Subject: Driverless soil roller for a dam site

Dear all,

We run automated earthworks for contractors. Our next customer is building a rockfill dam and wants nobody riding on the rollers. We need a driverless single-drum vibratory roller of the 26 t class, thirty machines a year, with at least 15 t resting on the drum.

For thick lifts we want at least 350 kN of vibrating force and 1.8 mm of amplitude. For finishing layers the amplitude must stay below 1.3 mm. Both settings must work above 25 Hz. Each pass must cover at least 1.9 m. The machine must reach 8.5 km/h between lanes, climb 35 percent ramps, turn inside a 7.5 m outer radius, and keep its drum and both wheels on the ground when one wheel stands 250 mm higher than the other. One fill must last a ten-hour shift. Expect dust, rock, rain and -10 to 40 °C.

The machine travels between sites on a low loader with everything fitted: at most 7.5 m long, 2.55 m wide and 3.1 m high. Its tail must take our 17 t shackles for lashing and for towing at 100 kN.

The electrical supply is 24 V. The stop function must meet ISO 13849 category 3, PL d, and people must be able to stop the machine from either flank without stepping into its path. The steering must lock for transport.

We are aiming at €230,000 ex works, with tooling paid for by the first thirty machines. We assume you have what any builder of heavy plant has: welding, machining, sheet and plate work, assembly and painting in house, and foundries, forges, plastics and rubber moulders and hydraulics suppliers within reach.

Regards,
Site Automation Purchasing

The designer's answer:

**What the ground asks for**

I start with traction. On a 35 percent ramp, 26,000 kg pull back with 26,000 x 9.81 x 0.33 = 84 kN. Rolling resistance of 5 percent adds 12 kN, so I need 96 kN. A driven drum at 55 kN m and 850 mm radius gives 65 kN, which isn't enough alone. Two wheels at 18 kN m each and 750 mm radius add 48 kN. So drum and wheels both drive, with 113 kN together.

Width comes next. I want the widest drum that fits inside 2.55 m. A 2,180 mm drum, 54 mm of air, 76 mm of side plate and a 36 mm stop button on each side add up to 2,512 mm.

The turn decides the layout. Steered rear wheels on a rigid frame are the first idea. But a 1,500 mm tyre turned by 35 degrees swings its edge 750 x sin 35 = 430 mm inward, and the engine frame stands about 30 mm from the tyre. I therefore joint the machine in the middle, 1,600 mm from either axle. At 35 degrees the turning centre lies 1,600 / tan 17.5 = 5,075 mm from the middle of each axle, and the front corner sweeps a radius of 6.4 m.

**Weight in the right place**

The drum needs 15 t on it, and the drum with its exciter weighs only about 6.3 t. The cross-beams of the drum frame have to supply much of the rest. Boxes filled with concrete are cheap. At 2,400 kg/m3, though, they would have to be 1.8 m deeper in total than steel beams of the same weight, width and height, and the machine would be 8.7 m long. Cast beams need patterns and give no benefit here. I weld packs of sawn S235 plate, up to 152 mm thick: 4.5 t in front and 4.2 t behind. The price aim favours this, as it needs no tooling. The rear beam is welded to the side plates. The front beam is bolted, so that the whole drum can come out forwards.

With two full plates in front, the parts and fluids come to only 24.9 t, 4 percent light. A third plate on the beam's face, 2,240 x 415 x 152 mm, adds the missing 1.1 t and ends just below the sensor mast. It lies 1,356 mm ahead of the drum's axis, so the drum gains 1.1 x (3,200 + 1,356) / 3,200 = 1.6 t and carries about 18.6 t.

**Two amplitudes from one shaft**

Amplitude is eccentric moment over vibrating mass. Changing the speed alone changes the force but hardly the amplitude, so the moment itself must change. Two shafts with a phase gear would do it, at the cost of gears in a shaking drum. I use one shaft with loose weights that fall to the other side of a stop when the rotation reverses.

The eccentric is a 240 mm bar, 720 mm long and 39 mm off centre: 256 kg x 0.039 m = 10 kg m. The two loose weights add or subtract 3.3 kg m.

- One way, at 28 Hz: 13.3 x 176² = 412 kN, and 13.3 / 6,250 = 2.1 mm.
- The other way, at 33 Hz: 6.7 x 207² = 287 kN, and 1.1 mm.

Each 120 mm spherical roller bearing carries 206 kN. The shaft is one piece of 42CrMo4. The bearing housings are sand-cast ductile iron, which suits thirty sets a year. The loose weights are cast steel, used as cast, and run in oil that cushions their fall.

A 100 cc motor drives the shaft directly. At 1,980 rpm it takes 198 l/min, and its pump gives 220 l/min at 2,200 rpm.

**Holding and driving the drum**

Rubber buffers keep the vibration out of the frame. On the driven side, ten of them sit at 440 mm radius. Torque puts 55 / 0.44 / 10 = 12.5 kN on each, or 0.26 MPa over 250 x 190 mm. Their share of the frame's weight adds about 0.13 MPa. The only torque on the other side is the exciter motor's reaction, 0.5 kN m at most. Half the frame's weight puts 10 kN on each of six buffers there, or 0.21 MPa, less than on the driven side.

I buy the 100:1 planetary gearbox with its brake, and the rear axle complete with differential, brakes and hubs. Designing either for thirty machines would break the price. Both drives have two-speed motors: at 9.5 km/h the drum motor turns at about 2,960 rpm, and 220 l/min can fill only 74 of its 107 cc.

The shell is 38 mm plate in four staves, rolled, welded and rolled again. Discs and end rings go in with play and are centred on packing strips, because a re-rolled shell has no exact bore.

**The hitch**

Turning the drum on the spot takes roughly 0.5 x 183 kN x 2.18 m / 4 = 50 kN m, with a guessed friction of 0.5. Two 100/56 mm cylinders at 16 MPa push with 126 kN and pull with 86 kN. On 330 mm levers that is 70 kN m straight ahead. At full lock the levers shrink to 264 and 285 mm, and 58 kN m remain.

A slewing ring lets the halves roll by 11 degrees each way. Over the 1,620 mm track that is 309 mm of height straight ahead. At full lock the axle lies askew to the roll axis. The width that counts shrinks to about 1,400 mm, which leaves 267 mm; 10 degrees would leave 243 mm, 7 mm too little. At full roll and full lock together, the closest steel parts I find are a lug of the transport lock and the frame wall, 9 mm apart. With a wheel in the air, the other carries 7.4 t at 810 mm, or 59 kN m, more than the 52 kN m in the model's load case. On one stop peg at a lever of 371 mm, that is 159 kN. The 110 mm peg bends at about 113 MPa, against 295 MPa for S355 this thick. Full lock moves the wheel further from the roll axis; that load and the weld at the peg's foot must be worked out before release.

For transport a bar locks the joint. If the cylinders push against it, it carries 70 / 0.568 = 123 kN.

**Engine, air and covers**

A 177 kW diesel carries the pumps in a row on its flywheel end. The fan moves 6.4 m3/s, which takes away about 175 kW with a 25 K rise. Air enters by roof slots and side grilles and leaves behind the cooler. Trays close the frame from below against dust and returning hot air.

The hoods are the one place where tooling tempts me. Injection moulds for panels up to 2.7 m long can't be paid for by thirty machines. Formed ASA halves need only simple one-sided tools. ASA grows about 5 mm more than steel at each end over 50 K, so the rear hood sits on its steel rails on 10 mm elastic beads.

Two tail tanks hold about 0.38 m2 x 0.5 m x 2 below the filler, or some 360 litres once the lifting tubes are taken off.

**Lines, controls and service**

Hoses and looms cross the hitch in slack loops and run along the side plates under guards. Clamps hold them 44 mm clear of the drum's edge. The electronics sit in a sealed cabinet on rubber mounts behind the oil tank. Brackets for mounted equipment still have to be worked out at 3 g. Six stop buttons face outward at drum, hitch and tail. They open two loops into a safety relay, which cuts the drive rail, centres the pumps and closes the brakes. The engine's run line hangs on the same rail.

The drum unit is built first and slid into its frame. The rear frame, with its fuel tanks welded on, gets axle, engine and coolers. Then the king pins join both halves, and oil tank, cabinet, panels, hoods and the rear mast follow. For service the engine hood tilts by 32 degrees on two struts. The cabinet can be reached only with that hood open, which I accept for the dry place it gives.

**Check against the brief**

- Mass 26 t: met by my sum, 24.9 + 1.1 = 26.0 t with fluids and the third front plate.
- Drum load 15 t: met by estimate at about 18.6 t; to be weighed.
- Force and amplitudes: met by calculation, 412 kN and 2.1 mm, and 1.1 mm for finishing, at 28 and 33 Hz. Bearing life is to be confirmed with the supplier.
- Pass width: met, 2,180 mm.
- Speed: met, 9.5 km/h. Ramp: met in torque, 113 against 96 kN; grip on loose rock is to be tested.
- Turn: met, 6.4 m. Steering effort at standstill is to be tested, as the friction is a guess.
- Uneven ground: met, 309 mm straight ahead and 1,400 x sin 11 = 267 mm at full lock. The slack of the hoses is to be checked on the first machine, at full roll and full lock together.
- Ten-hour shift: to be tested; 360 litres last if the average stays near 30 l/h.
- Transport size: met, 6,880 x 2,512 x 2,820 mm over front plate, sensors, buttons and exhaust.
- Shackles: met. The 42 mm pin of a 17 t shackle passes the eye. At 100 kN the steel beside a 60 mm tail eye sees 100,000 / (2 x 40 x 38) = 33 MPa, and S355 yields at 345 MPa.
- Supply: met, 24 V.
- Stop function: two channels with a category 3, PL d relay, and buttons on both flanks; the whole chain is to be validated.
- Steering lock: met; at 123 kN the bar sees 123,000 / (38 x 25.4) = 127 MPa beside its holes, also against 345 MPa. Its hardened 36 mm pins bend at about 240 MPa.
- Driverless running: computer, RTK receiver, radars and cameras are in the model. The driving software isn't, and has to be settled with the buyer and tested.
- Dust, rock, rain, starting at -10 °C and cooling at 40 °C: to be tested.
- Price and tooling: not costed. Sawn plate beams, bought drives and formed hoods serve both, but hood tools and casting patterns must be quoted and spread over thirty machines.

design.py (build123d, millimetres) builds the pieces and their assembly, and ends with product, the parts list, where each made piece names the folder of its shop programs. Its other words: bodies: what moves as one, the first standing still; joins: how the copies of a body hold; joints: a tree, each at 0 in the pose drawn; stops: copies that meet at the end of a range; loops: pins that close a linkage; couples: gears, screws, belts and cables; rolls: how it runs on the floor; cables: drawn only; order: each copy with the way it comes from, and how far; show: about six seconds of the product at work; along: threaded on before the wire is fixed; yearly: how many are made in a year; spec: the ratings, loads, sizes and flows of such a product; drives: what moves each axis; unit: two parts of one bought reducer or screw. Part 1 of 6:

FILE: design.py
"""Driverless 26 t single-drum vibratory roller. x runs from the drum axis to the tail, y to the machine's right."""
import functools
import math

from build123d import *


def sin(a):
    return math.sin(math.radians(a))


def cos(a):
    return math.cos(math.radians(a))


def tan(a):
    return math.tan(math.radians(a))


# ================================================================ sizes
# Stock sheet and plate
T2, T3, T5, T6, T13, T16, T19, T25, T38, T102, T152 = 1.9, 3.04, 4.76, 6.35, 12.7, 15.88, 19.05, 25.4, 38.1, 101.6, 152.4
BEND_R = {T3: 4, T5: 7, T6: 10}
FIT_UP = 0.1  # gap at a round welded seam
ROOT_FACE, VEE, KAY = 6, 60, 45  # butt welds: the land, and the slope of the bevel where both plates or only one has it
SLIP, PRESS = 0.06, 0.05  # off, or on, a shaft's diameter
SEAT_PRESS = 0.07  # off the bore for a large outer ring, P7
HOUSING_PRESS = 0.1  # on the ground spigot of an exciter housing
SIDES = (-1, 1)  # left, right

# Metric fasteners; every thread is set with a sealing threadlocker, as the whole machine shakes
PITCH = {3: 0.5, 5: 0.8, 6: 1, 8: 1.25, 10: 1.5, 12: 1.75, 16: 2, 20: 2.5, 24: 3}
CLEAR = {3: 3.2, 5: 5.5, 6: 6.6, 8: 9, 10: 11, 12: 13.5, 16: 17.5, 20: 22, 24: 25}
HEXAGON = {5: (8, 3.5), 6: (10, 4), 8: (13, 5.3), 10: (16, 6.4), 12: (18, 7.5), 16: (24, 10), 20: (30, 12.5), 24: (36, 15)}
RUN_OUT = 3  # pitches of drilled hole under a blind thread
PORT, PORT_PITCH = 20, 1.5  # M20 x 1.5: hose adaptors, oil plugs, breathers, glands, latches and stop buttons
WASHER, FITTING_STUD = (37, 21, 3), 24  # ISO 7089 M20; length of the M16 studs of lamps and antennas
SAE_PILOT, SAE_SQUARE, SAE_EARS = 127, 114.5, 181  # SAE J744 size C, four-bolt and two-bolt
SAE_D_PILOT, SAE_D_SQUARE = 152.4, 161.6  # SAE J744 size D, four-bolt
SAE_C_SPLINE, SAE_D_SPLINE = (14, 31.2, 26.8), (13, 43.7, 37)  # teeth, across tips, across roots
MOTOR_SHAFT, SPLINE = 40, (1.25, 30, 25)

# Axes
DRUM_R, DRUM_W = 850, 2180
WHEELBASE, TYRE_R, TYRE_W, TYRE_Y, TREAD_LUGS = 3200, 750, 520, 810, 22
PIVOT_X, HITCH_Z = 1600, 820
STEER, OSCILLATE, HOOD_OPEN = 35, 11, 32

# Drum
SHELL = T38
# Discs and end rings go into the welded and re-rolled shell with 6.4 of play. They are centred with packing strips, each chosen to suit its gap,
# and the fillet, larger by the gap, runs all round over these from plate to shell
PACKING, PACKING_ARC = (3, 25), 89
DISC_R = DRUM_R - SHELL - PACKING[0] - 2 * FIT_UP
DISC_Y, DISC_LAP = 560, 60  # a disc laps behind its hub ring, with a 16 fillet at each edge
DISC_FACE = DISC_Y + T38
RING_Y, RING_BORE, RING_WINDOWS, RING_WINDOW = 965, 1160, 8, (680, 250, 130)  # window: radius, width, height
HUB_D, HUB_BORE, HUB_PCD, HUB_BOLTS, HUB_FACING = 1240, 330, 400, 20, (540, 1.5)
HUB_SEAT = DISC_FACE - HUB_FACING[1]
OIL_TUBE = (559, 13)  # holds 40 litres, which the weight units dip into and fling at the bearings
OIL_PLUG_R, OIL_PLUG_TURNS, ACCESS_D = 250, (0, 126), 40  # with one plug on top, to fill, the other is at the oil's level
HOUSING_D, HOUSING_FLANGE, HOUSING_H, HOUSING_BORE, HOUSING_SPIGOT = 446, 32, 92, 200, 36.5
HOUSING_BOSS, HOUSING_NECK, HOUSING_STEP, CAST_DRAFT = 320, 276, 72, 1.5
SPOT_D, SPOT_DEPTH, JACK_HOLES = 36, 2, 4
O_RING, O_GROOVE, CAP_RING, CAP_GROOVE = (355, 3.5), (4.8, 2.7), (208, 2.5), (3.2, 1.9)
TOOLING_HOLES, HITCH_TOOLING, BRACKET_TOOLING = (760, 5), (280, 4), (560, 4)  # pitch circle and count of the holes by which the mill holds a plate
CAP_D, CAP_PCD, CAP_BOLTS = 272, 238, 8
CAP_Y = HUB_SEAT + HOUSING_H
# Buffers: 0.39 MPa of shear on the drive side at the rated torque, 0.21 on the other
BUFFER, BUFFER_H, BUFFER_FOOT, BUFFER_HEAD = (250, 190), 100, (320, 12), 20  # rubber: radial and across; foot plate: length and thickness
BUFFER_FOOT_BOLTS, BUFFER_HEAD_BOLTS = (286, 110), (90, 90)
DRIVE_BUFFERS, MOUNT_BUFFERS = (880, 10), (820, 6, 0)  # pitch circle, count, angle of the first
DRIVE_PLATE_D, BUFFER_PLATE_D, MOUNT_PLATE_D = 1130, 1150, 1080

# Exciter: the loose weights add to the eccentric one way, for 2 mm at 28 Hz, and oppose it the other way, for 1 mm at 33 Hz
ECCENTRIC_D, ECCENTRICITY = 240, 39
EXCITER_BEARING, END_PLAY, JOURNAL_PLAY = (120, 260, 86), 2.6, 0.05  # 22324; the journals are f6, as the load turns with them
BEARING_FLOOR = DISC_Y + EXCITER_BEARING[2] - HUB_SEAT
JOURNAL_END = DISC_Y + EXCITER_BEARING[2]
JOURNAL_SHOULDERS = {1: DISC_Y, -1: DISC_Y - END_PLAY}  # the left bearing is clamped to the shaft; the right one floats
SEAT_FILLET, JOURNAL_RELIEF = 8, (5, 2)  # relief: radius, depth
SEAT_D, SEAT_KEY = 140, (36, 20, 100, 12, 8.4)  # DIN 6885 key: width, height, length, depth in shaft, depth in hub
CAN_D, CAN_WALL, CAN_W, CAN_HUB, CAN_STOP, WEIGHT_PLAY = 324, 14, 160, 180, 20, 2
CAN_WELD = 8  # the cheeks stand back from the rim's edge, and the weld fills this corner
STOP_GAP, CAN_PLUG_R = 3, 115  # a weight unit is welded tight and holds 3.5 litres of oil, which cushion the weight as it changes sides
CAN_Y, CAN_L = 360, CAN_W + 2 * T13
END_D, END_PCD, END_FLANGE, SPIGOT = 140, 90, 16, (25, 12)
QUILL_D, QUILL_FLANGE, QUILL_RELIEF = 50, 116, (34, 15)

# Drum frame
FRAME_Y = 1220
FRAME_IN = FRAME_Y - 2 * T38  # a side plate is two plates welded together
NOSE, NOSE_LEAN, FRONT_BEAM = (-1310, 680), 10, (2 * T152, 625)
NOSE_PLATE = (2240, -40, 375)  # width, and its lower and upper edge from the front beam's lower edge; the mast's foot is at 385
SIDE_OUTLINE = [NOSE, (-640, 490), (1360, 490), (1360, 1100), (1300, 1160), (280, 1160), (-225, 1472), (-1200, 1302)]
SIDE_TOP = 1160
WINDOW = 390
LASHING_HOLES = [(-785, 1285), (-840, 645), (0, 1195), (895, 1080), (530, 570)]
SMALL_HOLES, FLANK_STOP = [(0, 565), (1095, 1060), (1095, 555), (-1045, 1160), (-1135, 790)], (-235, 1310)
NOSE_BOLTS = [(65, 105), (75, 320), (85, 535), (255, 90), (255, 340), (255, 585)]  # from the front beam's lower front corner
POST, POST_X, POST_Z, POST_PITCH, POST_BOLTS = (100, 100, 560), 290, 870, 96, 6
SUNK_D, LASHING_D = 60, 80
REAR_BEAM, BEAM_BACK = (2 * T152 + T102, 580), 1350
BEAM_TOP, BEAM_BOTTOM = HITCH_Z + REAR_BEAM[1] / 2, HITCH_Z - REAR_BEAM[1] / 2
SCRAPER, SCRAPER_BOLTS, SCRAPER_PITCH, SCRAPER_REACH, SCRAPER_LAND = (320, 2160), 5, 480, 240, 4
FRONT_SCRAPER_AT, REAR_SCRAPER_X = 240, 1050
GUARD_Y, GUARD_TOP, GUARD_SCREWS = 1180, 1355, (420, 760, 1160)
GUARD_OUTLINE = [(300, SIDE_TOP), (1240, SIDE_TOP), (1240, 1172), (975, 1343), (975, GUARD_TOP), (20, GUARD_TOP), (20, 1343), (300, 1172)]
# Two clamps on each guard hold the hoses 44 off the drum's edge, one on each side of it; their bores are smaller than the hoses by HOSE_GRIP
HOSE_CLAMP, HOSE_CLAMP_XS, HOSE_CLAMP_SCREWS, HOSE_GRIP = (27, 20, 10), (550, 880), (1178, 1336), 0.5  # a half: depth, width, length past a screw
GUARD_RUNS = {"loom": (22, 1200), "feed": (32, 1231), "return": (32, 1267), "drain": (24, 1299), "brake": (12, 1321)}  # diameter, z
GUARD_RUN_Y = GUARD_Y - T3 - HOSE_CLAMP[0]
BEAM_CAP_FRONT, BEAM_CAP_PLUGS = 8, (150, 765)  # plugs: up the cap's slope, and y
STRAP_W, STRAP_END = 40, 18
HOSE_SADDLE, HOSE_SADDLE_AT = (256, 45, 310), (1172, 650)  # a strap: width and height inside, distance between its bolts

# Drum supports
BRACKET_Y = FRAME_IN - POST[1] - T38
BRACKET, BRACKET_HOLE, MOUNT_HOLE = (730, 660), 250, 360
DRIVE_PLATE_Y = DISC_FACE + BUFFER_H
GEARBOX_Y, GEARBOX_PILOT, GEARBOX_FLANGE, GEARBOX_OUT_PCD, GEARBOX_PCD, GEARBOX_BOLTS = DRIVE_PLATE_Y + T25, 340, 28, 400, 310, 20
# The gearbox's spigot bears weight and traction. Both its flanges lie on bare steel: 64 kN m put 23 kN on each M24 of the fixed one, which grips 37 kN, and two dowels back them
GEARBOX_D, GEARBOX_SPIGOT, GEARBOX_FACING, GEARBOX_DOWEL = 356, (210, 20), (370, 1.5), (20, 60)  # spigot: bore, length
GEARBOX_SEAT = BRACKET_Y + GEARBOX_FACING[1]
GEARBOX_L, GEARBOX_RATIO = GEARBOX_SEAT - GEARBOX_Y, 100
BUFFER_PLATE_Y = BRACKET_Y - BUFFER_H - T25
DRUM_BEARING, DRUM_BEARING_Y, CARRIER_RIB = (150, 210, 38), CAP_Y + 58, (196, 28)  # 32930; the rib between the cups spreads the pair to 100
DRUM_BEARING_PITCH = DRUM_BEARING[2] + CARRIER_RIB[1]
LOCK_NUT_Y, LOCK_NUT, STUB_PITCH = DRUM_BEARING_Y + DRUM_BEARING_PITCH + DRUM_BEARING[2], (180, 24), 2  # KML 30, M150 x 2
GREASE_AT, GREASE_WAY, RELIEF_AT = (0, CAP_PCD / 2), 8, (0, -92)  # grease enters between the bearings and leaves by the relief valve
STUB_FLANGE, STUB_PILOT, STUB_LAND, STUB_SHOULDER, STUB_BORE, STUB_THROAT = 25, 8, 180, 164, 80, (102, 60)
QUILL_SEAL = (90, QUILL_D, 10)
CARRIER_Y, CARRIER_RECESS = DRUM_BEARING_Y - 19, 4
MOTOR_NOSE, MOTOR_L, PICKUP_AT = 56, 190, (0, -155)
QUILL_END = BUFFER_PLATE_Y + T25 - MOTOR_NOSE - 4
COUPLING_D, COUPLING_L, COUPLING_Y = 95, 103, QUILL_END - 52  # its hubs sit against the shoulders of both shafts

# Hitch
SLEW_H, SLEW_INNER_H, SLEW_INNER_PCD, SLEW_OUTER_PCD, SLEW_BOLTS = 80, 60, 370, 520, 12
SLEW_BORE, SLEW_D, SLEW_SEAT, SLEW_SEAT_W = 310, 570, 3, 72  # each ring is piloted in a milled seat of this depth and width
HITCH_X = BEAM_BACK + SLEW_H - 2 * SLEW_SEAT
HITCH_BACK, HITCH_R, HITCH_TOP, WING = HITCH_X + T38, 300, 316, (800, 200)
PEG_D, PEG_L, PEG_Y = 110, 120, 335  # one peg bears the rear unit with a wheel off the ground
PEG_Z = (WING[1] / 2 + PEG_D / 2 + PEG_Y * sin(OSCILLATE)) / cos(OSCILLATE)
KNUCKLES = (HITCH_Z + 190, HITCH_Z - 190)
BOSS_D, PIVOT_BEARING, FORK_GAP = 180, (80, 125, 58), 90
SHIM = 1  # chosen at assembly, to suit the welded forks
KING_HEAD, KING_SCREW_R = (156, 14), 58
KING_L = FORK_GAP + 2 * T38
RAM_X, RAM_Y, RAM_L, RAM_PIN, RAM_GAP, LUG_R = 1560, 330, 900, 50, 62, 48
RAM_EYE, RAM_STROKE, RAM_PORTS = 60, [-200, 190], (120, 530)  # the stroke ends one degree past the steering range
LUG_REACH = RAM_X - HITCH_BACK
RAM_GRIP = RAM_GAP + 2 * T25
HITCH_RIB, HITCH_RIB_L, HITCH_RIB_MITRE = (60, RAM_GAP), 620, 45  # a bar backs the hitch plate's wings, and each of its ends is welded between the lugs of a ram
ENCODER_SHAFT, ENCODER_SCREWS, ARM_SCREWS, BELLOWS = 10, 80, 50, (25, 28)
STEER_STOP, STEER_STOP_Y = (60, 200, 35), 475  # a stop's face is square to the oscillation axis, so it bears at the same lock however the drum tilts
# Articulation lock, ISO 10570: the bar swings from its stowage on the rear beam to a fork on the frame, and bears 120 kN if the rams push
LOCK_L, LOCK_W, LOCK_REACH, LOCK_EYE, LOCK_HOLE, LOCK_PIN, LOCK_GAP = 480, 76, 55, 42, 38, 36, 30
LOCK_GRIP, LINCH_PIN = LOCK_GAP + 2 * T19, 8

# Rear frame
WALL_IN, WALL_FRONT, WALL_BOTTOM, WALL_TOP = 475, 1690, 504, 1250
WALL_OUT = WALL_IN + T38
BULKHEAD_X, DECK_Z, DECK_X = 1760, 1240, (1420, 2080)
DECK_TOP, DECK_LIP = DECK_Z + T13, 85
DECK_OPENING = (1620, 220, 480, 15)  # over the king pin, and for the drain hoses: middle, length, width, corner
HOSE_Z, HOSE_NOTCH = 1180, (440, 100)  # where the hoses cross the bulkhead
ANCHOR_X = RAM_X + RAM_L + LUG_REACH
TRAY_Z, TRAY_BACK = 935, 2400
TRAY_TOP = TRAY_Z + T13
SADDLE_Z, SADDLE = 870, (500, 225)
BED_Z = SADDLE_Z + T38
AXLE_BOLTS = [(x, y) for x in (-150, 150) for y in (310, 410)]
MOUNT_XS, MOUNT_Y, MOUNT = (WHEELBASE, 3870), 340, (100, 50)
CRANK_Z, FLYWHEEL_X, ENGINE_BACK, ENGINE_TOP, FAN_X = 1270, 3020, 4130, 1890, 4416
PUMP_L, PUMP_FLANGE, AXLE_NOSE = 260, 25, 350
STAY_FOOT, STAY_BOLTS, STAY_PAD, STAY_ANCHOR = (64, 122), 72, (-224, 165), (150, 560)  # the stay hangs the last pump's end cap from the cylinder head
# Cooling: 6.4 m3/s take 175 kW from water, charge air and oil, and warm by 25 K. They come in by 0.44 m2 in roof and grilles and 0.2 m2 behind the tyres,
# spread over the whole core in a plenum, and leave upward and rearward by 0.53 m2
COOLER_X, COOLER_Z, COOLER_BOLTS, COOLER, COOLER_CORE, FAN_D = 4660, 620, (140, 860), (200, 790, 1050), (720, 920), 740
PLENUM, SHROUD, HEADER_SLOPE = (100, 3), (FAN_D + 30, FAN_D + 24, 55), (70, 48)  # plenum: depth, wall
PLENUM_X = COOLER_X - COOLER[0] / 2 - PLENUM[0]
FAN_GUARD, FAN_GUARD_WIRE, FAN_GUARD_SPOKE, FAN_GUARD_EYES = (66, 386), (2, 10), 6, (402, 20)  # radii; wire and pitch, to ISO 13857; eyes: radius, angle
BAFFLE_T, INLET_AT, INLET_SLOT, INLET_PITCH, GRILLE_SLOTS = 25, (3200, 1345), (190, 22), 32, (3680, 10)
TAIL_OUTLET, TAIL_OUTLET_WEB = (345, 84, 150), 26  # width, height, width of the middle ones
STEP_X, STEP_W, STEP_Y, TREAD_DEPTH, TREAD_ZS = 1990, 265, 780, 190, (1100, 800, 490)
VALANCE_Z, VALANCE_SEAM, VALANCE_SCREW_Z = 1180, 2340, 1215
# No screw of a side panel lies behind the tyre: over it, they go into posts on the frame wall
FRONT_VALANCE_SCREWS, REAR_VALANCE_SCREWS, GRILLE_SCREWS = (1860, 2080), (2400, 2550), (3850, 4080)
GRILLE_SEAM, PANEL_GAP = 3620, 4
VALANCE_POST, VALANCE_POST_XS, VALANCE_POST_SCREWS = (80, 270), (2900, GRILLE_SEAM), (44, 1500)  # screws: pitch, z
HANDLES = {"Grab rail": ((2130, 1425), 280, 20, 60), "Panel handle": ((2625, 1578), 110, 14, 40)}  # middle, centres, bar, reach
# Trays close the frame from below, so that the fan draws neither dust nor its own hot air; the last one slopes up, and throws that air out behind
BELLY_L, BELLY_TRAYS, BELLY_FLANGE, BELLY_SCREWS, BELLY_DRAINS = 560, 5, 45, 420, (20, 800)
BELLY_XS, BELLY_BACK = [WHEELBASE + (k - BELLY_TRAYS // 2) * BELLY_L for k in range(BELLY_TRAYS)], WHEELBASE + BELLY_TRAYS * BELLY_L / 2
TAIL_SLOPE, TAIL_TRAY, TAIL_TRAY_AT = 17, (450, 98, 300), 237  # length, front flange, pitch of its screws; its middle, up the slope
LAMP_AT, LAMP_LEAD_Z = (2210, 1225), 1263
CLIP_XS, CLIP_Z, FRONT_CLIP, CLIP_RISE, CLIP_BORE = (2800, 3450, 4050), 1030, (-420, GUARD_RUNS["loom"][1]), 15, 23

# Tail and fuel tanks
TAIL_FRONT, TAIL_BACK, TAIL_TOP, TAIL_LOW, TAIL_Y, SHOULDER = 4140, 5130, 1275, 825, 1020, 95
TANK_OUTLINE = [(TAIL_FRONT, TAIL_TOP), (TAIL_FRONT, 1160), (4236, WALL_BOTTOM), (4432, WALL_BOTTOM), (TAIL_BACK, TAIL_LOW), (TAIL_BACK, TAIL_TOP)]
POCKET_X, POCKET_W, POCKET_Y, POCKET_Z, WRAP_INSET = 4390, 200, 850, 1070, 8
FILLER_Y, FILLER_BORE, FILLER_PCD = 932, 60, 112
EYE_AT, EYE_TUBE = (4350, 630), (140, 20)  # open from flank to flank, for a sling or a lifting bar; 115 MPa under half the axle's load, with no help from the tank's skin
TAIL_EYE, TAIL_EYE_AT = (70, 60), 575  # a lashing and towing eye in each tail wall, for a 17 t shackle: radius and hole, and how far up the slope; 33 MPa at 100 kN
WRAP_FRONT = [(TAIL_FRONT + WRAP_INSET, TAIL_TOP - T6 - 1), (4246, 512)]
GAUGE_Y, GAUGE_DROP, GAUGE_PITCH = 918, 175, 127  # the glass tells whoever fills the tank when to stop
FUEL_SENDER_AT = (4430, 550)  # level with the feed, it reads the head of all the fuel that the engine can draw
FUEL_PORTS, FUEL_VENT = [(4275, 550), (4275, 720)], (4930, 1245)  # feed and return, and the breather under the roof
# Stop buttons face outward at the drum, the hitch and the tail, on both flanks, so that nobody need stand in the machine's path
BUTTON_R, BUTTON_REACH, HITCH_STOP_X, TAIL_STOP_Y, STOP_Z, RESET_Z, KEY_Z = 28, 40, 1272, 970, 1120, 1005, 900

# Hoods: the right half is drawn. Facets are (a point, the outward normal)
HOOD_WALL, HOOD_EDGE, HOOD_DRAFT, HOOD_SKIRT = 6, 30, 3, 60
CREST_X, CREST_Z, FRONT_ARCH_R, REAR_ARCH_R = 2360, 2390, 3750, 4380
ROOF_Y = 480
HOOD_SECTION = [(ROOF_Y, ROOF_Y * tan(HOOD_DRAFT)), (622, 105), (760, 1100)]  # half width, drop below the arch
SEAM, SEAM_LEAN, SEAM_GAP = (2435, 1880), 12, 14
SILL, SILL_RADII, SILL_Y = [(400, 1115), (2980, 1765), (3985, 1425), (4075, 1290), (5600, 1290)], (1200, 130, 60), 445
CREASE, CREASE_RADII = [(1130, 1540), (2960, 2015), (4150, 1565), (4270, 600)], (2000, 340)
CREASE_Y, ARCH_DEPTH, ARCH_LEAN = 680, 185, 31
NOSE_FACETS = [((1130, 630, 1455), (0.135, 0.85, -0.52)), ((600, 0, 1900), (-1, 0.06, 0)), ((612, 200, 1900), (-0.86, 0.5, 0.05)),
               ((950, 0, 1545), (-0.6, 0.06, -0.8)), ((1130, 630, 1455), (-0.62, 0.25, -0.74))]
LIP_TOP = ((1130, 630, 1455), (-0.17, 0.75, 0.64))
GROOVES = [(((600, 0, 1840), (-0.6, 0.06, -0.8)), ((950, 0, 1545), (-0.75, 0.06, 0.66))),
           (((850, 630, 1765), (-0.52, 0.34, -0.78)), ((1130, 630, 1455), (-0.6, 0.5, 0.62))),
           (((1200, 685, 1680), (-0.2, 0.62, -0.76)), LIP_TOP),
           (((1500, 680, 1685), (0.07, 0.68, -0.73)), LIP_TOP)]
GROOVE_R = 22
TAIL_FACETS = [((5085, 0, 1290), (0.91, 0.06, 0.41)), ((4750, 695, 1290), (0.71, 0.71, 0))]
FLOOR_CUT, CUT_R = (1380, 4900), 60  # the opening under the hoods
HATCH_OUTLINE, HATCH_R, HATCH_WALL, GLUE_LINE = [(930, -230), (1500, -310), (2240, -310), (2240, 310), (1500, 310), (930, 230)], 70, 4, 0.15
HATCH_CUT = (1150, 2150, 220)  # from x, to x, half width
HATCH_SCREWS = [(1040, 185), (1600, 270), (2190, 250)]
ROOT_GAP = 0.16
ROOF_FITTINGS = {"Roof antenna": (2440, -70), "Roof camera": (2385, -390), "Beacon": (2420, 370)}
RADIO_ANTENNA_AT = (1490, -100)
TAIL_LAMP_AT = (4895, 550, 1435)
INTAKE_X, INTAKE_TUBE, INTAKE_Z = 3380, (130, 3), (2200, 2380)
INTAKE_FLANGE, CUFF_H = 200, 38  # the flange lands on the air cleaner's cuff as the hood shuts
CUFF_Z = INTAKE_Z[0] - T3 - CUFF_H + 0.5
STACK_X, STACK_TUBE, STACK_Z, STACK_GAP = 4280, (240, 3), (1860, 2268), 15
TAILPIPE, TAILPIPE_RUN = (108, 3), (590, 330, 40, 70)  # straight, radius, angle, straight
BELL, BELL_Z, NOZZLE_IN = (168, 80), 1850, 25  # the silencer's outlet blows into the bell, which draws air in round it
SILENCER_X, SILENCER_D = 4265, 236
LAGGING, STACK_VENTS = (168, 330), (24, 200, 12)  # lagging, and air that rises through the cap, keep the sleeve under 80 C
# Intake and stack each stand on a bow of rectangular tube, and two cheeks take the stack's sleeve at its sides: 1 g moves it under 2 in its gap
BOW, BOW_R, INTAKE_BOW_Z, STACK_BOW_Z = (50, 25, 3, 5), 75, 2245, 1960  # tube: along x, across, wall, corner
VENT_XS, VENT, VENT_YS = (3590, 3800, 4010, 4840), (190, 30), range(45, 440, 42)  # three rows in front of the cooler, one behind it
SILL_SLOPE = math.degrees(math.atan2(SILL[1][1] - SILL[0][1], SILL[1][0] - SILL[0][0]))
ANGLE_X, ANGLE_L, ANGLE_BAR, ANGLE_SCREWS, ANGLE_SCREW_DROP = 1880, 860, (65, 65, 8), (-340, 0, 340), 40
RAIL_X, RAIL_Y, RIB_X, RIB_H = (2420, 5075), (410, 470), (2440, 5015), 70
RIB_Y, RIB_SLOT = RAIL_Y[0] + T6 / 2, (12.7, 14)
BOND, BEAD_X = 10, (2430, 4930)  # a hood grows 5 more than its rail at each end over 50 K: half the height of this elastic bead
LATCH_AT, LATCH_PIN, LATCH_STROKE, CATCH_Z, CATCH_W = (2470, 1575), 12, 15, 1540, 60
BUMPER, BUMPER_Y, ISOLATOR_AT = (40, 30), 452, (465, 1460)
HOOD_HINGE, STRUT_FOOT, STRUT_HEAD = (5040, 1240), (3850, 700), (4380, 1240)
PIVOT_BOSS, SHOULDER_SCREW = (50, 30), (20, 20)
PIVOT_Y = WALL_IN - PIVOT_BOSS[1]
STRUT_L, STRUT_STROKE = math.dist(STRUT_FOOT, STRUT_HEAD), [-20, 335]

# Wheels
HUB_FACE, HUB_END, HUB_BARREL, WHEEL_PCD, WHEEL_BOLTS, RIM_DISC = 800, 1030, 400, 480, 12, 16
HUB_COVER, COVER_PCD = (530, 40, 20), 110  # diameter, depth, corner radius
SIDEWALL_RIBS = [(0.12, 9), (0.4, 4), (0.7, 6)]  # share of the way from bead to shoulder, radius

# Oil tank, batteries and control cabinet
OIL_X, OIL_TANK, OIL_BOLTS = 1905, (310, 690, 800), (160, 760)
OIL_FILLER_Y, OIL_FILTER_Y, OIL_PORT = -150, 150, (200, 90)
OIL_VENT_Y, OIL_DRAIN, OIL_GAUGE_X, OIL_FULL, OIL_LOW = -280, (-300, 25), 100, 680, 520
# Only the steering's 70 l/min pass the return filter. Case drains and the brake valve have their own ways into the tank, and all of them end under the lowest oil level
FILTER_BOWL, FILTER_HEAD, FILTER_PIPE, FILTER_FLANGE, FILTER_PCD, FILTER_HOLE = (110, 330), (130, 130), (42, 600), (190, 10), 164, 115  # diameters and lengths
DRAIN_PORT, MOTOR_DRAIN = (-200, 90), (180, 200)  # y and height: the pumps' manifold behind, the two drum motors' ports in front
BATTERY, BATTERY_STOP, BATTERY_X, BATTERY_Y, STRAP_X = (513, 223, 215), (20, 160, 30), 2110, 295, 2200
MAT, MAT_SET, MAT_RIM = 10, 8, 3  # the rubber mat under a battery: free, strapped down, and its rim
BATTERY_STRAP = (BATTERY[1] + 2 * MAT_RIM, BATTERY[2] + MAT_SET, 275)
VALVE_X, VALVE_BOLTS, RAM_HOSE_SLOT, HOSE_SLOT = 2200, (170, 150), (2135, 120), (84, 44, 21)
# The cabinet stands behind the oil tank, and its door faces the engine: it is reached with the engine hood open
CABINET_X, CABINET_Z, CABINET, CABINET_LIP, CABINET_MOUNT, BEARER = 2130, 1650, (150, 620, 480), 45, (40, 30), (350, 40)
CABINET_FEET = (110, OIL_TANK[1] + 2 * T5 + BEARER[1])
DOOR_SCREWS, DOOR_FLANGE, GASKET, DOOR_SPACER = (CABINET[1] + 62, 380), 25, 5, (12, 6.4, 3.6)
SOCKET_L, SOCKET_THREADS = 45, {"Socket": 25, "Gland": PORT, "Data socket": 16, "Coax socket": 16}
# name: kind, in the floor (-1) or the roof (1), distance from the back wall, y
SOCKETS = {"front": ("Socket", -1, 45, -280), "front camera": ("Data socket", -1, 45, -230), "front antenna": ("Coax socket", -1, 45, -190), "right": ("Socket", -1, 45, 280),
           "plus": ("Gland", -1, 105, -280), "engine": ("Socket", -1, 105, -140), "pumps": ("Socket", -1, 105, 80), "rear antenna": ("Coax socket", -1, 105, 135),
           "rear camera": ("Data socket", -1, 105, 175), "tail": ("Socket", -1, 105, 225), "minus": ("Gland", -1, 105, 280),
           "Roof camera": ("Data socket", 1, 75, -200), "Radio antenna": ("Coax socket", 1, 75, -50), "Roof antenna": ("Coax socket", 1, 75, 50), "Beacon": ("Data socket", 1, 75, 200)}
# name: middle across and up the back wall, width, height, depth
MODULES = {"Computer": (-150, 370, 220, 140, 75), "Controller": (150, 370, 200, 140, 50), "Receiver": (-190, 210, 140, 90, 45),
           "Radio": (0, 210, 110, 90, 40), "Fuse box": (-150, 95, 180, 90, 60), "Safety relay": (170, 100, 110, 90, 60)}
BOARD, BOARD_HOLES, BOARD_AT, SPACER_H = (210, 70, 1.6), (200, 60), (192, 225), 10
STOP_CHAIN = ["left drum", "left hitch", "right drum", "right hitch", "left tail", "right tail", "remote stop"]
BOARD_PLUGS = {**{name: (26 * (k - 3), 14) for k, name in enumerate(STOP_CHAIN)},
               **{name: (x, -14) for name, x in (("supply", -84), ("relay power", -62), ("drives", -40), ("key", -22), ("engine run", -4), ("relay inputs", 30), ("reset", 70))}}

# Sensor masts: lean of the face that carries it, height, length of the shelf, place of the antenna on it
FRONT_MAST, REAR_MAST = (NOSE_LEAN, 200, 180, 45), (0, 150, 270, 105)
MAST_W, MAST_FOOT, MAST_BOLT_PITCH, MAST_BOLT_DROPS = 170, 240, 90, (35, 215)
MAST_RIB, MAST_RIB_Y = 30, 75  # two ribs lift a mast's first mode to over 100 Hz, three times the drum's
RADAR_DROP, RADAR_SCREWS, RADAR_WEDGE, SOUNDER_UP, CAMERA_IN = 130, 124, (140, 50, 20), 70, 25


# ================================================================ features that many pieces share
def half_section(*corners):
    """The section of a round piece: (radius, z), with a third number where the corner is chamfered."""
    points = []
    for before, (r, z, *edge), after in zip(corners[-1:] + corners, corners, corners[1:] + corners[:1]):
        here = Vector(r, z)
        points += [here + (Vector(*p[:2]) - here).normalized() * edge[0] for p in (before, after)] if edge else [here]
    return Plane.XZ * Face(Wire.make_polygon(points))


def outline(points, radius=0):
    """A polygon that faces up, with rounded corners."""
    face = Face(Wire.make_polygon(points))
    face = face if face.normal_at().Z > 0 else Face(Wire.make_polygon(points[::-1]))
    return face.fillet_2d(radius, face.vertices()) if radius else face


def rounded_line(points, radii):
    """A line through points, with its own radius at each corner."""
    points, edges = [Vector(p) for p in points], []
    start = points[0]
    for before, corner, after, r in zip(points, points[1:], points[2:], radii):
        a, b = (corner - before).normalized(), (after - corner).normalized()
        leg = r * tan(a.get_angle(b) / 2)
        edges += [Edge.make_line(start, corner - a * leg), Edge.make_tangent_arc(corner - a * leg, a, start := corner + b * leg)]
    return Wire([*edges, Edge.make_line(start, points[-1])])


def strip(points, t, radii=None):
    """The section of bent sheet: one face runs through points and the metal lies to its left. radii are the inner ones."""
    points = [Vector(p) for p in points]
    ways = [(b - a).normalized() for a, b in zip(points, points[1:])]
    lefts = [Vector(-w.Y, w.X) for w in ways]
    far = [p + (a + b) * (t / (1 + a.dot(b))) for p, a, b in zip(points, lefts[:1] + lefts, lefts + lefts[-1:])]
    outer = [a.cross(b).Z > 0 for a, b in zip(ways, ways[1:])]
    radii = radii or [BEND_R[t]] * len(outer)
    near_face = rounded_line(points, [r + t * o for r, o in zip(radii, outer)])
    far_face = rounded_line(far, [r + t * (not o) for r, o in zip(radii, outer)])
    return Face(Wire([*near_face.edges(), Edge.make_line(points[-1], far[-1]), *far_face.edges(), Edge.make_line(far[0], points[0])]))


def eye_outline(radius, reach, half_base):
    """A lug: round about the origin, with flanks that run straight to a base at x = reach."""
    turn = math.degrees(math.atan2(half_base, reach) + math.acos(radius / math.hypot(reach, half_base)))
    x, y = radius * cos(turn), radius * sin(turn)
    flanks = Wire.make_polygon([(x, -y), (reach, -half_base), (reach, half_base), (x, y)], close=False)
    return Face(Wire([*flanks.edges(), Edge.make_three_point_arc((x, y), (-radius, 0), (x, -y))]))


def circle_of(pcd, count, start=None, z=0):
    """Places on a pitch circle; they straddle the x axis unless start is given."""
    start = 180 / count if start is None else start
    return [Pos(pcd / 2 * cos(a), pcd / 2 * sin(a), z) for a in (start + 360 * k / count for k in range(count))]


def corners_of(dx, dy, z=0):
    return [Pos(x * dx / 2, y * dy / 2, z) for x in (SIDES if dx else (0,)) for y in (SIDES if dy else (0,))]


def facing(point, way):
    return Plane(point, z_dir=way).location


def holes(d, places):
    """Through holes along z."""
    with Locations(*places):
        Hole(d / 2)


def blind_holes(d, depth, places, core=None):
    """Holes that end in the drill's point; a tapped one runs on at its core size."""
    core, end = (core, depth + RUN_OUT * PITCH[d]) if core else (d, depth)
    steps = [(d / 2, -depth), (core / 2, -depth)] if core < d else []
    tool = Solid.revolve(half_section((0, 0), (d / 2, 0), *steps, (core / 2, -end), (0, -end - core / 2 / tan(59))), 360, Axis.Z)
    add([at * tool for at in places], mode=Mode.SUBTRACT)


def tapped_holes(d, depth, places):
    blind_holes(d, depth, places, tap_drill(d))


def tap_drill(d):
    return {8: 6.8, 12: 10.2}.get(d, d - PITCH[d])


def block(xs, ys, zs, r=0, mode=Mode.ADD):
    """A box between two values on each axis."""
    box = Solid.make_box(*(abs(b - a) for a, b in (xs, ys, zs)), Plane((min(xs), min(ys), min(zs))))
    add(box.fillet(r, box.edges()) if r else box, mode=mode)


def barrel(start, way, d, length, mode=Mode.ADD):
    add(Solid.make_cylinder(d / 2, length, Plane(start, z_dir=way)), mode=mode)


def key_seat(key, shaft_d, z):
    """The floor of a keyway on the +x side of a shaft."""
    return Plane((shaft_d / 2 - key[3], 0, z), x_dir=(0, 0, 1), z_dir=(1, 0, 0))


def key_outline(key):
    with BuildSketch() as slot:
        SlotOverall(key[2], key[0])
    return slot.sketch


def hub_keyway(key, bore, zs):
    block((0, bore / 2 + key[4]), (-key[0] / 2, key[0] / 2), zs, mode=Mode.SUBTRACT)


def involute_spline(play=0):
    """The section of a motor's shaft; with play, of the hub that takes it."""
    module, teeth, pressure = SPLINE
    pitch_r = module * teeth / 2

    def half_tooth(r):
        roll = math.degrees(math.acos(pitch_r * cos(pressure) / r))
        return 90 / teeth + math.degrees(tan(pressure) - tan(roll)) - pressure + roll

    flank = [(r + play, half_tooth(r)) for r in (pitch_r - 1.25 * module, pitch_r, pitch_r + module)]
    tooth = [(r, -a) for r, a in flank] + flank[::-1]
    return outline([(r * cos(a + 360 * k / teeth), r * sin(a + 360 * k / teeth)) for k in range(teeth) for r, a in tooth])


def weld_bevel(root, inward, opening, slope):
    """Bevels an edge from the point root: the plate lies inward of it, and the groove opens toward opening."""
    split(bisect_by=Plane(root, z_dir=opening * cos(slope) - inward * sin(slope)), keep=Keep.BOTTOM)


def buffer_places(pcd, count, start=None):
    """x points away from the drum's axis."""
    return [at * Rot(0, 0, math.degrees(math.atan2(at.position.Y, at.position.X))) for at in circle_of(pcd, count, start)]


def buffer_bolts(buffers, pattern):
    return [Pos((at * bolt).position) for at in buffer_places(*buffers) for bolt in corners_of(*pattern)]


def oil_plugs():
    return [Pos(OIL_PLUG_R * cos(a), OIL_PLUG_R * sin(a)) for a in OIL_PLUG_TURNS]


def ring(outer, inner, length):
    with BuildPart() as piece:
        with BuildSketch():
            Circle(outer / 2)
            Circle(inner / 2, mode=Mode.SUBTRACT)
        extrude(amount=length)
    return piece.part


def tube(size, length):
    return ring(size[0], size[0] - 2 * size[1], length)


def left_hand(right):
    with BuildPart() as piece:
        add(right)
        mirror(about=Plane.XZ, mode=Mode.REPLACE)
    return piece.part


X, Y, Z = Vector(1, 0, 0), Vector(0, 1, 0), Vector(0, 0, 1)
ON_BASE = (Align.CENTER, Align.CENTER, Align.MIN)


# ================================================================ made pieces
# ---------------------------------------------------------------- drum
def make_drum_stave():
    with BuildPart() as stave:
        revolve(half_section((DRUM_R - SHELL, -DRUM_W / 2), (DRUM_R, -DRUM_W / 2), (DRUM_R, DRUM_W / 2), (DRUM_R - SHELL, DRUM_W / 2)), Axis.Z, 90)
        for radial, along in ((X, Y), (Y, X)):  # submerged-arc welded from inside, then sealed from outside and ground flush
            weld_bevel(radial * (DRUM_R - ROOT_FACE), along, -radial, VEE)
    return stave.part


def make_drum_disc():
    bore = HUB_D / 2 - DISC_LAP
    with BuildPart() as disc:
        revolve(half_section((bore, 0), (DISC_R, 0), (DISC_R, T38), (bore, T38)), Axis.Z, 180)
        weld_bevel(Z * ROOT_FACE, Y, Z, VEE)
    return disc.part


def make_end_ring():
    radius, width, height = RING_WINDOW
    with BuildPart() as half:
        revolve(half_section((RING_BORE / 2, 0), (DISC_R, 0), (DISC_R, T25), (RING_BORE / 2, T25)), Axis.Z, 180)
        with BuildSketch() as windows:
            with PolarLocations(radius, RING_WINDOWS, 180 / RING_WINDOWS):
                Trapezoid(width, height, 80, rotation=90)
            fillet(windows.vertices(), 25)
        extrude(amount=T25, mode=Mode.SUBTRACT)
        weld_bevel(Z * (T25 - ROOT_FACE), Y, -Z, VEE)
    return half.part


def make_packing_strip():
    (t, width), inner = PACKING, DISC_R + FIT_UP
    with BuildPart() as packing:
        revolve(half_section((inner, -width / 2), (inner + t, -width / 2), (inner + t, width / 2), (inner, width / 2)), Axis.Z, PACKING_ARC)
    return packing.part


def make_right_hub_ring():
    facing_d, depth = HUB_FACING
    with BuildPart() as hub:
        add(ring(HUB_D, HUB_BORE, T38))
        barrel(Z * T38, -Z, facing_d, depth, Mode.SUBTRACT)
        tapped_holes(16, 24, circle_of(HUB_PCD, HUB_BOLTS, z=T38 - depth))  # blind, as oil stands behind them
        holes(PORT, oil_plugs())
        holes(8, circle_of(*TOOLING_HOLES))  # the drum's cavity is fogged with wax through them, and then plugged
    return hub.part


def make_hub_ring():
    """On the drive side, where it carries the buffers; their bolts seal its holes."""
    with BuildPart() as hub:
        add(make_right_hub_ring())
        holes(16, buffer_bolts(DRIVE_BUFFERS, BUFFER_FOOT_BOLTS))
    return hub.part


def make_oil_tube():
    return tube(OIL_TUBE, 2 * DISC_Y)


def housing_outside(stock=0):
    """The bearing housing's cast outside, from the flange's face to the neck's."""
    lean = tan(CAST_DRAFT)
    return [(HOUSING_D / 2 + stock * lean, -stock), (HOUSING_D / 2 - HOUSING_FLANGE * lean, HOUSING_FLANGE, 3), (HOUSING_BOSS / 2, HOUSING_FLANGE, 10),
            (HOUSING_BOSS / 2 - 2, HOUSING_STEP, 6), (HOUSING_NECK / 2, HOUSING_STEP, 3), (HOUSING_NECK / 2 - (HOUSING_H + stock - HOUSING_STEP) * lean, HOUSING_H + stock)]


def make_bearing_housing():
    # The spigot is pressed in, and the bolts grip the bare flange with 330 kN, against 260 kN at most
    seat, spigot = (EXCITER_BEARING[1] - SEAT_PRESS) / 2, (HUB_BORE + HOUSING_PRESS) / 2
    with BuildPart() as housing:
        revolve(half_section((seat, -HOUSING_SPIGOT, 1), (spigot, -HOUSING_SPIGOT, 1), (spigot, 0), *housing_outside(), (HOUSING_BORE / 2, HOUSING_H, 1),
                             (HOUSING_BORE / 2, BEARING_FLOOR), (seat, BEARING_FLOOR)), Axis.Z)
        add(ring(O_RING[0] + 2 * O_GROOVE[0], O_RING[0], O_GROOVE[1]), mode=Mode.SUBTRACT)
        with Locations(*circle_of(HUB_PCD, HUB_BOLTS, z=HOUSING_FLANGE)):
            CounterBoreHole(CLEAR[16] / 2, SPOT_D / 2, SPOT_DEPTH)
        holes(8, circle_of(HUB_PCD, JACK_HOLES, 0))  # for jacking screws
        add(Pos(0, 0, HOUSING_H - CAP_GROOVE[1]) * ring(CAP_RING[0] + 2 * CAP_GROOVE[0], CAP_RING[0], CAP_GROOVE[1]), mode=Mode.SUBTRACT)
        tapped_holes(16, 30, circle_of(CAP_PCD, CAP_BOLTS, z=HOUSING_H))
    return housing.part


def make_housing_cover():
    with BuildPart() as cover:
        Cylinder(CAP_D / 2, T13, align=ON_BASE)
        holes(CLEAR[16], circle_of(CAP_PCD, CAP_BOLTS))
        Hole(PORT / 2)  # the breather is on the axis, which the oil never reaches
    return cover.part


def make_drum_stub():
    shoulder, journal, pilot = DRUM_BEARING_Y - CAP_Y, (DRUM_BEARING[0] + PRESS) / 2, (HOUSING_BORE - 2 * SLIP) / 2
    (throat, step), seal, seal_floor = STUB_THROAT, QUILL_SEAL[0] / 2, QUILL_SEAL[2] - STUB_PILOT
    nut, thread = LOCK_NUT_Y - CAP_Y, DRUM_BEARING[0] / 2
    relief, end = [(journal, nut - 4), (thread, nut - 3), (thread, nut - 2), (thread - 1.5, nut - 2), (thread - 1.5, nut + 4), (thread, nut + 4)], nut + LOCK_NUT[1] + 3
    with BuildPart() as stub:
        revolve(half_section((seal, -STUB_PILOT, 1), (pilot, -STUB_PILOT, 1), (pilot, 0), (CAP_D / 2, 0, 1), (CAP_D / 2, STUB_FLANGE, 1), (STUB_LAND / 2, STUB_FLANGE),
                             (STUB_LAND / 2, shoulder - 3, 2), (STUB_SHOULDER / 2, shoulder - 3), (STUB_SHOULDER / 2, shoulder), (journal, shoulder),
                             *relief, (thread, end, 1.5), (throat / 2, end, 1), (throat / 2, step), (STUB_BORE / 2, step),
                             (STUB_BORE / 2, seal_floor), (seal, seal_floor)), Axis.Z)
        holes(CLEAR[16], circle_of(CAP_PCD, CAP_BOLTS))
    return stub.part


def make_bearing_carrier():
    length, seat, outside = BUFFER_PLATE_Y + CARRIER_RECESS - CARRIER_Y, (DRUM_BEARING[1] - SEAT_PRESS) / 2, CAP_D / 2 - SLIP
    rib, rib_r = DRUM_BEARING_Y + DRUM_BEARING[2] - CARRIER_Y, CARRIER_RIB[0] / 2
    middle = rib + CARRIER_RIB[1] / 2
    with BuildPart() as carrier:
        revolve(half_section((outside, 0, 1), (seat, 0, 1), (seat, rib), (rib_r, rib), (rib_r, rib + CARRIER_RIB[1]), (seat, rib + CARRIER_RIB[1]), (seat, length, 1), (outside, length, 1)), Axis.Z)
        tapped_holes(16, 30, circle_of(CAP_PCD, CAP_BOLTS, z=length))
        blind_holes(GREASE_WAY, length - middle, [Pos(*GREASE_AT, length)])
        barrel(Z * middle, Y, 10, CAP_D, Mode.SUBTRACT)  # plugged from outside
    return carrier.part


def make_drive_plate():
    inner_bolts = [at for at in buffer_bolts(DRIVE_BUFFERS, BUFFER_FOOT_BOLTS) if at.position.length < DRIVE_BUFFERS[0] / 2]
    with BuildPart() as plate:
        add(ring(DRIVE_PLATE_D, GEARBOX_PILOT, T25))
        holes(CLEAR[16], buffer_bolts(DRIVE_BUFFERS, BUFFER_HEAD_BOLTS))
        holes(ACCESS_D, inner_bolts + oil_plugs())  # a socket reaches them with the plate in place
        holes(20, circle_of(GEARBOX_OUT_PCD, GEARBOX_BOLTS))
        holes(CLEAR[6], circle_of(*TOOLING_HOLES))
    return plate.part


def make_buffer_plate():
    with BuildPart() as plate:
        add(ring(BUFFER_PLATE_D, SAE_PILOT, T25))  # SAE C pad for the vibration motor
        Cylinder(CAP_D / 2, CARRIER_RECESS, align=ON_BASE, mode=Mode.SUBTRACT)
        holes(16, buffer_bolts(MOUNT_BUFFERS, BUFFER_FOOT_BOLTS))
        holes(CLEAR[16], circle_of(CAP_PCD, CAP_BOLTS))
        holes(12, corners_of(SAE_SQUARE, SAE_SQUARE))
        holes(8, [PICKUP_AT, GREASE_AT, RELIEF_AT])
        holes(CLEAR[6], circle_of(*TOOLING_HOLES))
    return plate.part


def make_mount_plate():
    with BuildPart() as plate:
        add(ring(MOUNT_PLATE_D, MOUNT_HOLE, T38))
        holes(CLEAR[16], buffer_bolts(MOUNT_BUFFERS, BUFFER_HEAD_BOLTS))
    return plate.part


def gearbox_dowels(z=0):
    return circle_of(GEARBOX_PCD, GEARBOX_BOLTS, z=z)[::GEARBOX_BOLTS // 2]


def gearbox_bolts(z=0):
    return [at for k, at in enumerate(circle_of(GEARBOX_PCD, GEARBOX_BOLTS, z=z)) if k % (GEARBOX_BOLTS // 2)]


def make_gearbox_bracket():
    with BuildPart() as plate:
        with BuildSketch():
            RectangleRounded(*BRACKET, 30)
            Circle(BRACKET_HOLE / 2, mode=Mode.SUBTRACT)
        extrude(amount=T38)
        barrel((0, 0, 0), Z, *GEARBOX_FACING, Mode.SUBTRACT)
        holes(CLEAR[24], gearbox_bolts())
        holes(GEARBOX_DOWEL[0], gearbox_dowels())
        holes(CLEAR[6], circle_of(*BRACKET_TOOLING))
    return plate.part


def post_rows():
    return [(k - (POST_BOLTS - 1) / 2) * POST_PITCH for k in range(POST_BOLTS)]


def make_bracket_post():
    with BuildPart() as post:
        Box(*POST)
        tapped_holes(24, 48, [facing((0, POST[1] / 2, z), Y) for z in post_rows()])
    return post.part


# ---------------------------------------------------------------- exciter
def journal_section(shoulder):
    """One end of the exciter shaft, from the eccentric outward."""
    seat, journal = (SEAT_D + PRESS) / 2, (EXCITER_BEARING[0] - JOURNAL_PLAY) / 2
    start, collar = CAN_Y - 10, seat + SEAT_FILLET + 2
    relief_r, relief_depth = JOURNAL_RELIEF
    with BuildSketch() as section:
        add(outline([(0, start), (collar, start), (collar, CAN_Y), (seat, CAN_Y), (seat, shoulder - 1), (seat - 1, shoulder), (journal + relief_r - relief_depth, shoulder),
                     (journal, shoulder + relief_r), (journal, JOURNAL_END - 4), (journal - 1.5, JOURNAL_END), (0, JOURNAL_END)]))
        fillet(section.vertices().sort_by_distance((seat, CAN_Y))[0], SEAT_FILLET)
        with Locations((journal + relief_r - relief_depth, shoulder + relief_r)):
            SlotCenterPoint((relief_r, 0), (0, 0), 2 * relief_r, mode=Mode.SUBTRACT)
    return section.face()


def make_exciter_shaft():
    sections = {end: journal_section(shoulder) for end, shoulder in JOURNAL_SHOULDERS.items()}
    with BuildPart() as shaft:
        with Locations((0, -ECCENTRICITY)):
            Cylinder(ECCENTRIC_D / 2, 2 * CAN_Y)
        for end, section in sections.items():
            way = Plane((0, 0, 0), x_dir=X, z_dir=Z * end).location
            revolve(way * (Plane.XZ * section), Axis.Z)
            extrude(key_seat(SEAT_KEY, SEAT_D, end * (CAN_Y + CAN_L / 2)) * key_outline(SEAT_KEY), SEAT_KEY[1], mode=Mode.SUBTRACT)
            tapped_holes(12, 26, [way * at for at in circle_of(END_PCD, 4, z=JOURNAL_END)])
            blind_holes(SPIGOT[0], SPIGOT[1] + 4, [way * Pos(0, 0, JOURNAL_END)])  # the journals are ground from these bores, and one centres the quill
    return shaft.part


def make_weight_hub():
    with BuildPart() as hub:
        revolve(half_section((SEAT_D / 2, 0, SEAT_FILLET), (CAN_HUB / 2, 0, 6), (CAN_HUB / 2, CAN_L, 6), (SEAT_D / 2, CAN_L, 1)), Axis.Z)  # bevelled for flush welds
        hub_keyway(SEAT_KEY, SEAT_D, (0, CAN_L))
    return hub.part


def make_weight_cheek():
    with BuildPart() as cheek:
        add(ring(CAN_D - 2 * CAN_WELD, CAN_HUB + 2 * FIT_UP, T13))
        block((0, CAN_D / 2 - CAN_WALL - STOP_GAP + FIT_UP), (-CAN_STOP / 2 - FIT_UP, CAN_STOP / 2 + FIT_UP), (0, T13), mode=Mode.SUBTRACT)  # the stop is welded in from outside
        holes(PORT, [(-CAN_PLUG_R, 0)])
    return cheek.part


def make_weight_rim():
    return tube((CAN_D, CAN_WALL), CAN_W)


def make_weight_stop():
    with BuildPart() as stop:
        Box((CAN_D - CAN_HUB) / 2 - CAN_WALL - STOP_GAP, CAN_STOP, CAN_L, align=(Align.MIN, Align.CENTER, Align.MIN))
    return stop.part


def make_loose_weight():
    with BuildPart() as weight:
        with BuildSketch() as crescent:
            Circle(CAN_D / 2 - CAN_WALL - WEIGHT_PLAY)
            Circle(CAN_HUB / 2 + WEIGHT_PLAY, mode=Mode.SUBTRACT)
            split(bisect_by=Plane.XZ.offset(CAN_STOP / 2))
            fillet(crescent.vertices(), 10)
        extrude(amount=CAN_W / 2 - WEIGHT_PLAY, taper=CAST_DRAFT)
        mirror(about=Plane.XY)
    return weight.part


def make_bearing_retainer():
    with BuildPart() as disc:
        Cylinder(END_D / 2, T16, align=ON_BASE)
        holes(CLEAR[12], circle_of(END_PCD, 4))
    return disc.part

def quill_blank():
    shoulder, end, tips, neck, pilot = COUPLING_Y - JOURNAL_END, QUILL_END - JOURNAL_END, MOTOR_SHAFT / 2, QUILL_RELIEF[0] / 2, (SPIGOT[0] - JOURNAL_PLAY) / 2
    with BuildPart() as blank:
        revolve(half_section((0, -SPIGOT[1]), (pilot, -SPIGOT[1], 1), (pilot, 0), (QUILL_FLANGE / 2, 0, 1), (QUILL_FLANGE / 2, END_FLANGE, 1), (QUILL_D / 2, END_FLANGE, 3),
                             (QUILL_D / 2, shoulder - 12), (tips, shoulder - 2), (tips, shoulder), (neck, shoulder), (neck, shoulder + QUILL_RELIEF[1]), (tips, shoulder + QUILL_RELIEF[1]),
                             (tips, end, 1), (0, end)), Axis.Z)
    return blank.part


def make_quill_shaft():
    with BuildPart() as quill:
        add(quill_blank())
        with BuildSketch(Plane.XY.offset(COUPLING_Y - JOURNAL_END)):
            Circle(QUILL_D / 2)
            add(involute_spline(), mode=Mode.SUBTRACT)
        extrude(amount=QUILL_END - COUPLING_Y, mode=Mode.SUBTRACT)
        holes(CLEAR[12], circle_of(END_PCD, 4))
    return quill.part


# ---------------------------------------------------------------- drum frame
def side_bolt_places():
    nose = [Pos(*NOSE) * Rot(0, 0, -NOSE_LEAN) * Pos(*p) for p in NOSE_BOLTS]
    return nose, [Pos(side * POST_X, POST_Z + z) for side in SIDES for z in post_rows()]


def side_plate(bolt_hole):
    with BuildPart() as plate:
        with BuildSketch():
            add(outline(SIDE_OUTLINE, 40))
            with Locations((0, DRUM_R)):
                RectangleRounded(WINDOW, WINDOW, 35, mode=Mode.SUBTRACT)
        extrude(amount=T38)
        holes(bolt_hole, sum(side_bolt_places(), []))
        holes(LASHING_D, LASHING_HOLES)
        holes(22, SMALL_HOLES)
    return plate.part


def make_inner_side_plate():
    with BuildPart() as plate:
        add(side_plate(CLEAR[24]))
        holes(10, [FRONT_CLIP])
        holes(CLEAR[PORT], [FLANK_STOP])
    return plate.part


def make_outer_side_plate():
    with BuildPart() as plate:
        add(side_plate(SUNK_D))
        holes(PORT, [FLANK_STOP])
        tapped_holes(10, 22, [facing((x, SIDE_TOP, T38 / 2), Y) for x in GUARD_SCREWS])
    return plate.part


def scraper_rows():
    return [(k - (SCRAPER_BOLTS - 1) / 2) * SCRAPER_PITCH for k in range(SCRAPER_BOLTS)]


def mast_bolts():
    """Across the face that carries a mast, and down from its top edge."""
    return [(side * MAST_BOLT_PITCH / 2, -drop) for drop in MAST_BOLT_DROPS for side in SIDES]


def front_beam_plate(start):
    # Each beam is a pack of thick plates, welded along their edges, as its weight is what loads the drum
    half, height = FRAME_IN - T3, FRONT_BEAM[1]
    with BuildPart() as plate:
        block((start, start + T152), (-half, half), (0, height))
        tapped_holes(24, 48, [facing((x, side * half, z), Y * side) for side in SIDES for x, z in NOSE_BOLTS])
        tapped_holes(20, 36, [facing((FRONT_SCRAPER_AT, y, 0), -Z) for y in scraper_rows()])
        tapped_holes(10, 18, [facing((0, y, height + z), -X) for y, z in mast_bolts()])
    return plate.part


def make_front_beam():
    return front_beam_plate(0)


def make_front_beam_backing():
    return front_beam_plate(T152)


def make_nose_plate():
    """It brings the machine to 26 t, and leaves room for fillets all round."""
    width, low, high = NOSE_PLATE
    with BuildPart() as plate:
        block((-T152, 0), (-width / 2, width / 2), (low, high))
    return plate.part


def make_beam_shim():
    # Chosen at assembly, to suit the width between the welded side plates
    with BuildPart() as shim:
        block((0, FRONT_BEAM[0]), (0, FRONT_BEAM[1]), (0, T3))
        holes(CLEAR[24] + 3, NOSE_BOLTS)
    return shim.part


def beam_cap_plugs():
    along, y = BEAM_CAP_PLUGS
    return [Pos(BEAM_CAP_FRONT, 0) * Rot(0, -2 * NOSE_LEAN, 0) * Pos(along, side * y, T6) for side in SIDES]


def make_beam_cap():
    front, back = BEAM_CAP_FRONT, FRONT_BEAM[0] - 10
    with BuildPart() as cap:
        extrude(Plane.XZ * strip([(front, 0), (back, (back - front) * tan(2 * NOSE_LEAN)), (back, 0)], T6, [52]), FRAME_IN - T3 - 1, both=True)
        holes(PORT, beam_cap_plugs())  # its inside is waxed through them
    return cap.part


def rear_beam_plate(start, t):
    depth, height = REAR_BEAM
    with BuildPart() as plate:
        block((-start - t, -start), (-FRAME_IN, FRAME_IN), (-height / 2, height / 2))
        tapped_holes(20, 36, [facing((REAR_SCRAPER_X - BEAM_BACK, y, -height / 2), -Z) for y in scraper_rows()])
        tapped_holes(8, 14, [Pos(-depth / 2, 0, height / 2)])
        tapped_holes(10, 22, [Pos(HOSE_SADDLE_AT[0] - BEAM_BACK, 0) * at for at in corners_of(HOSE_SADDLE[2], 2 * HOSE_SADDLE_AT[1], height / 2)])
    return plate.part
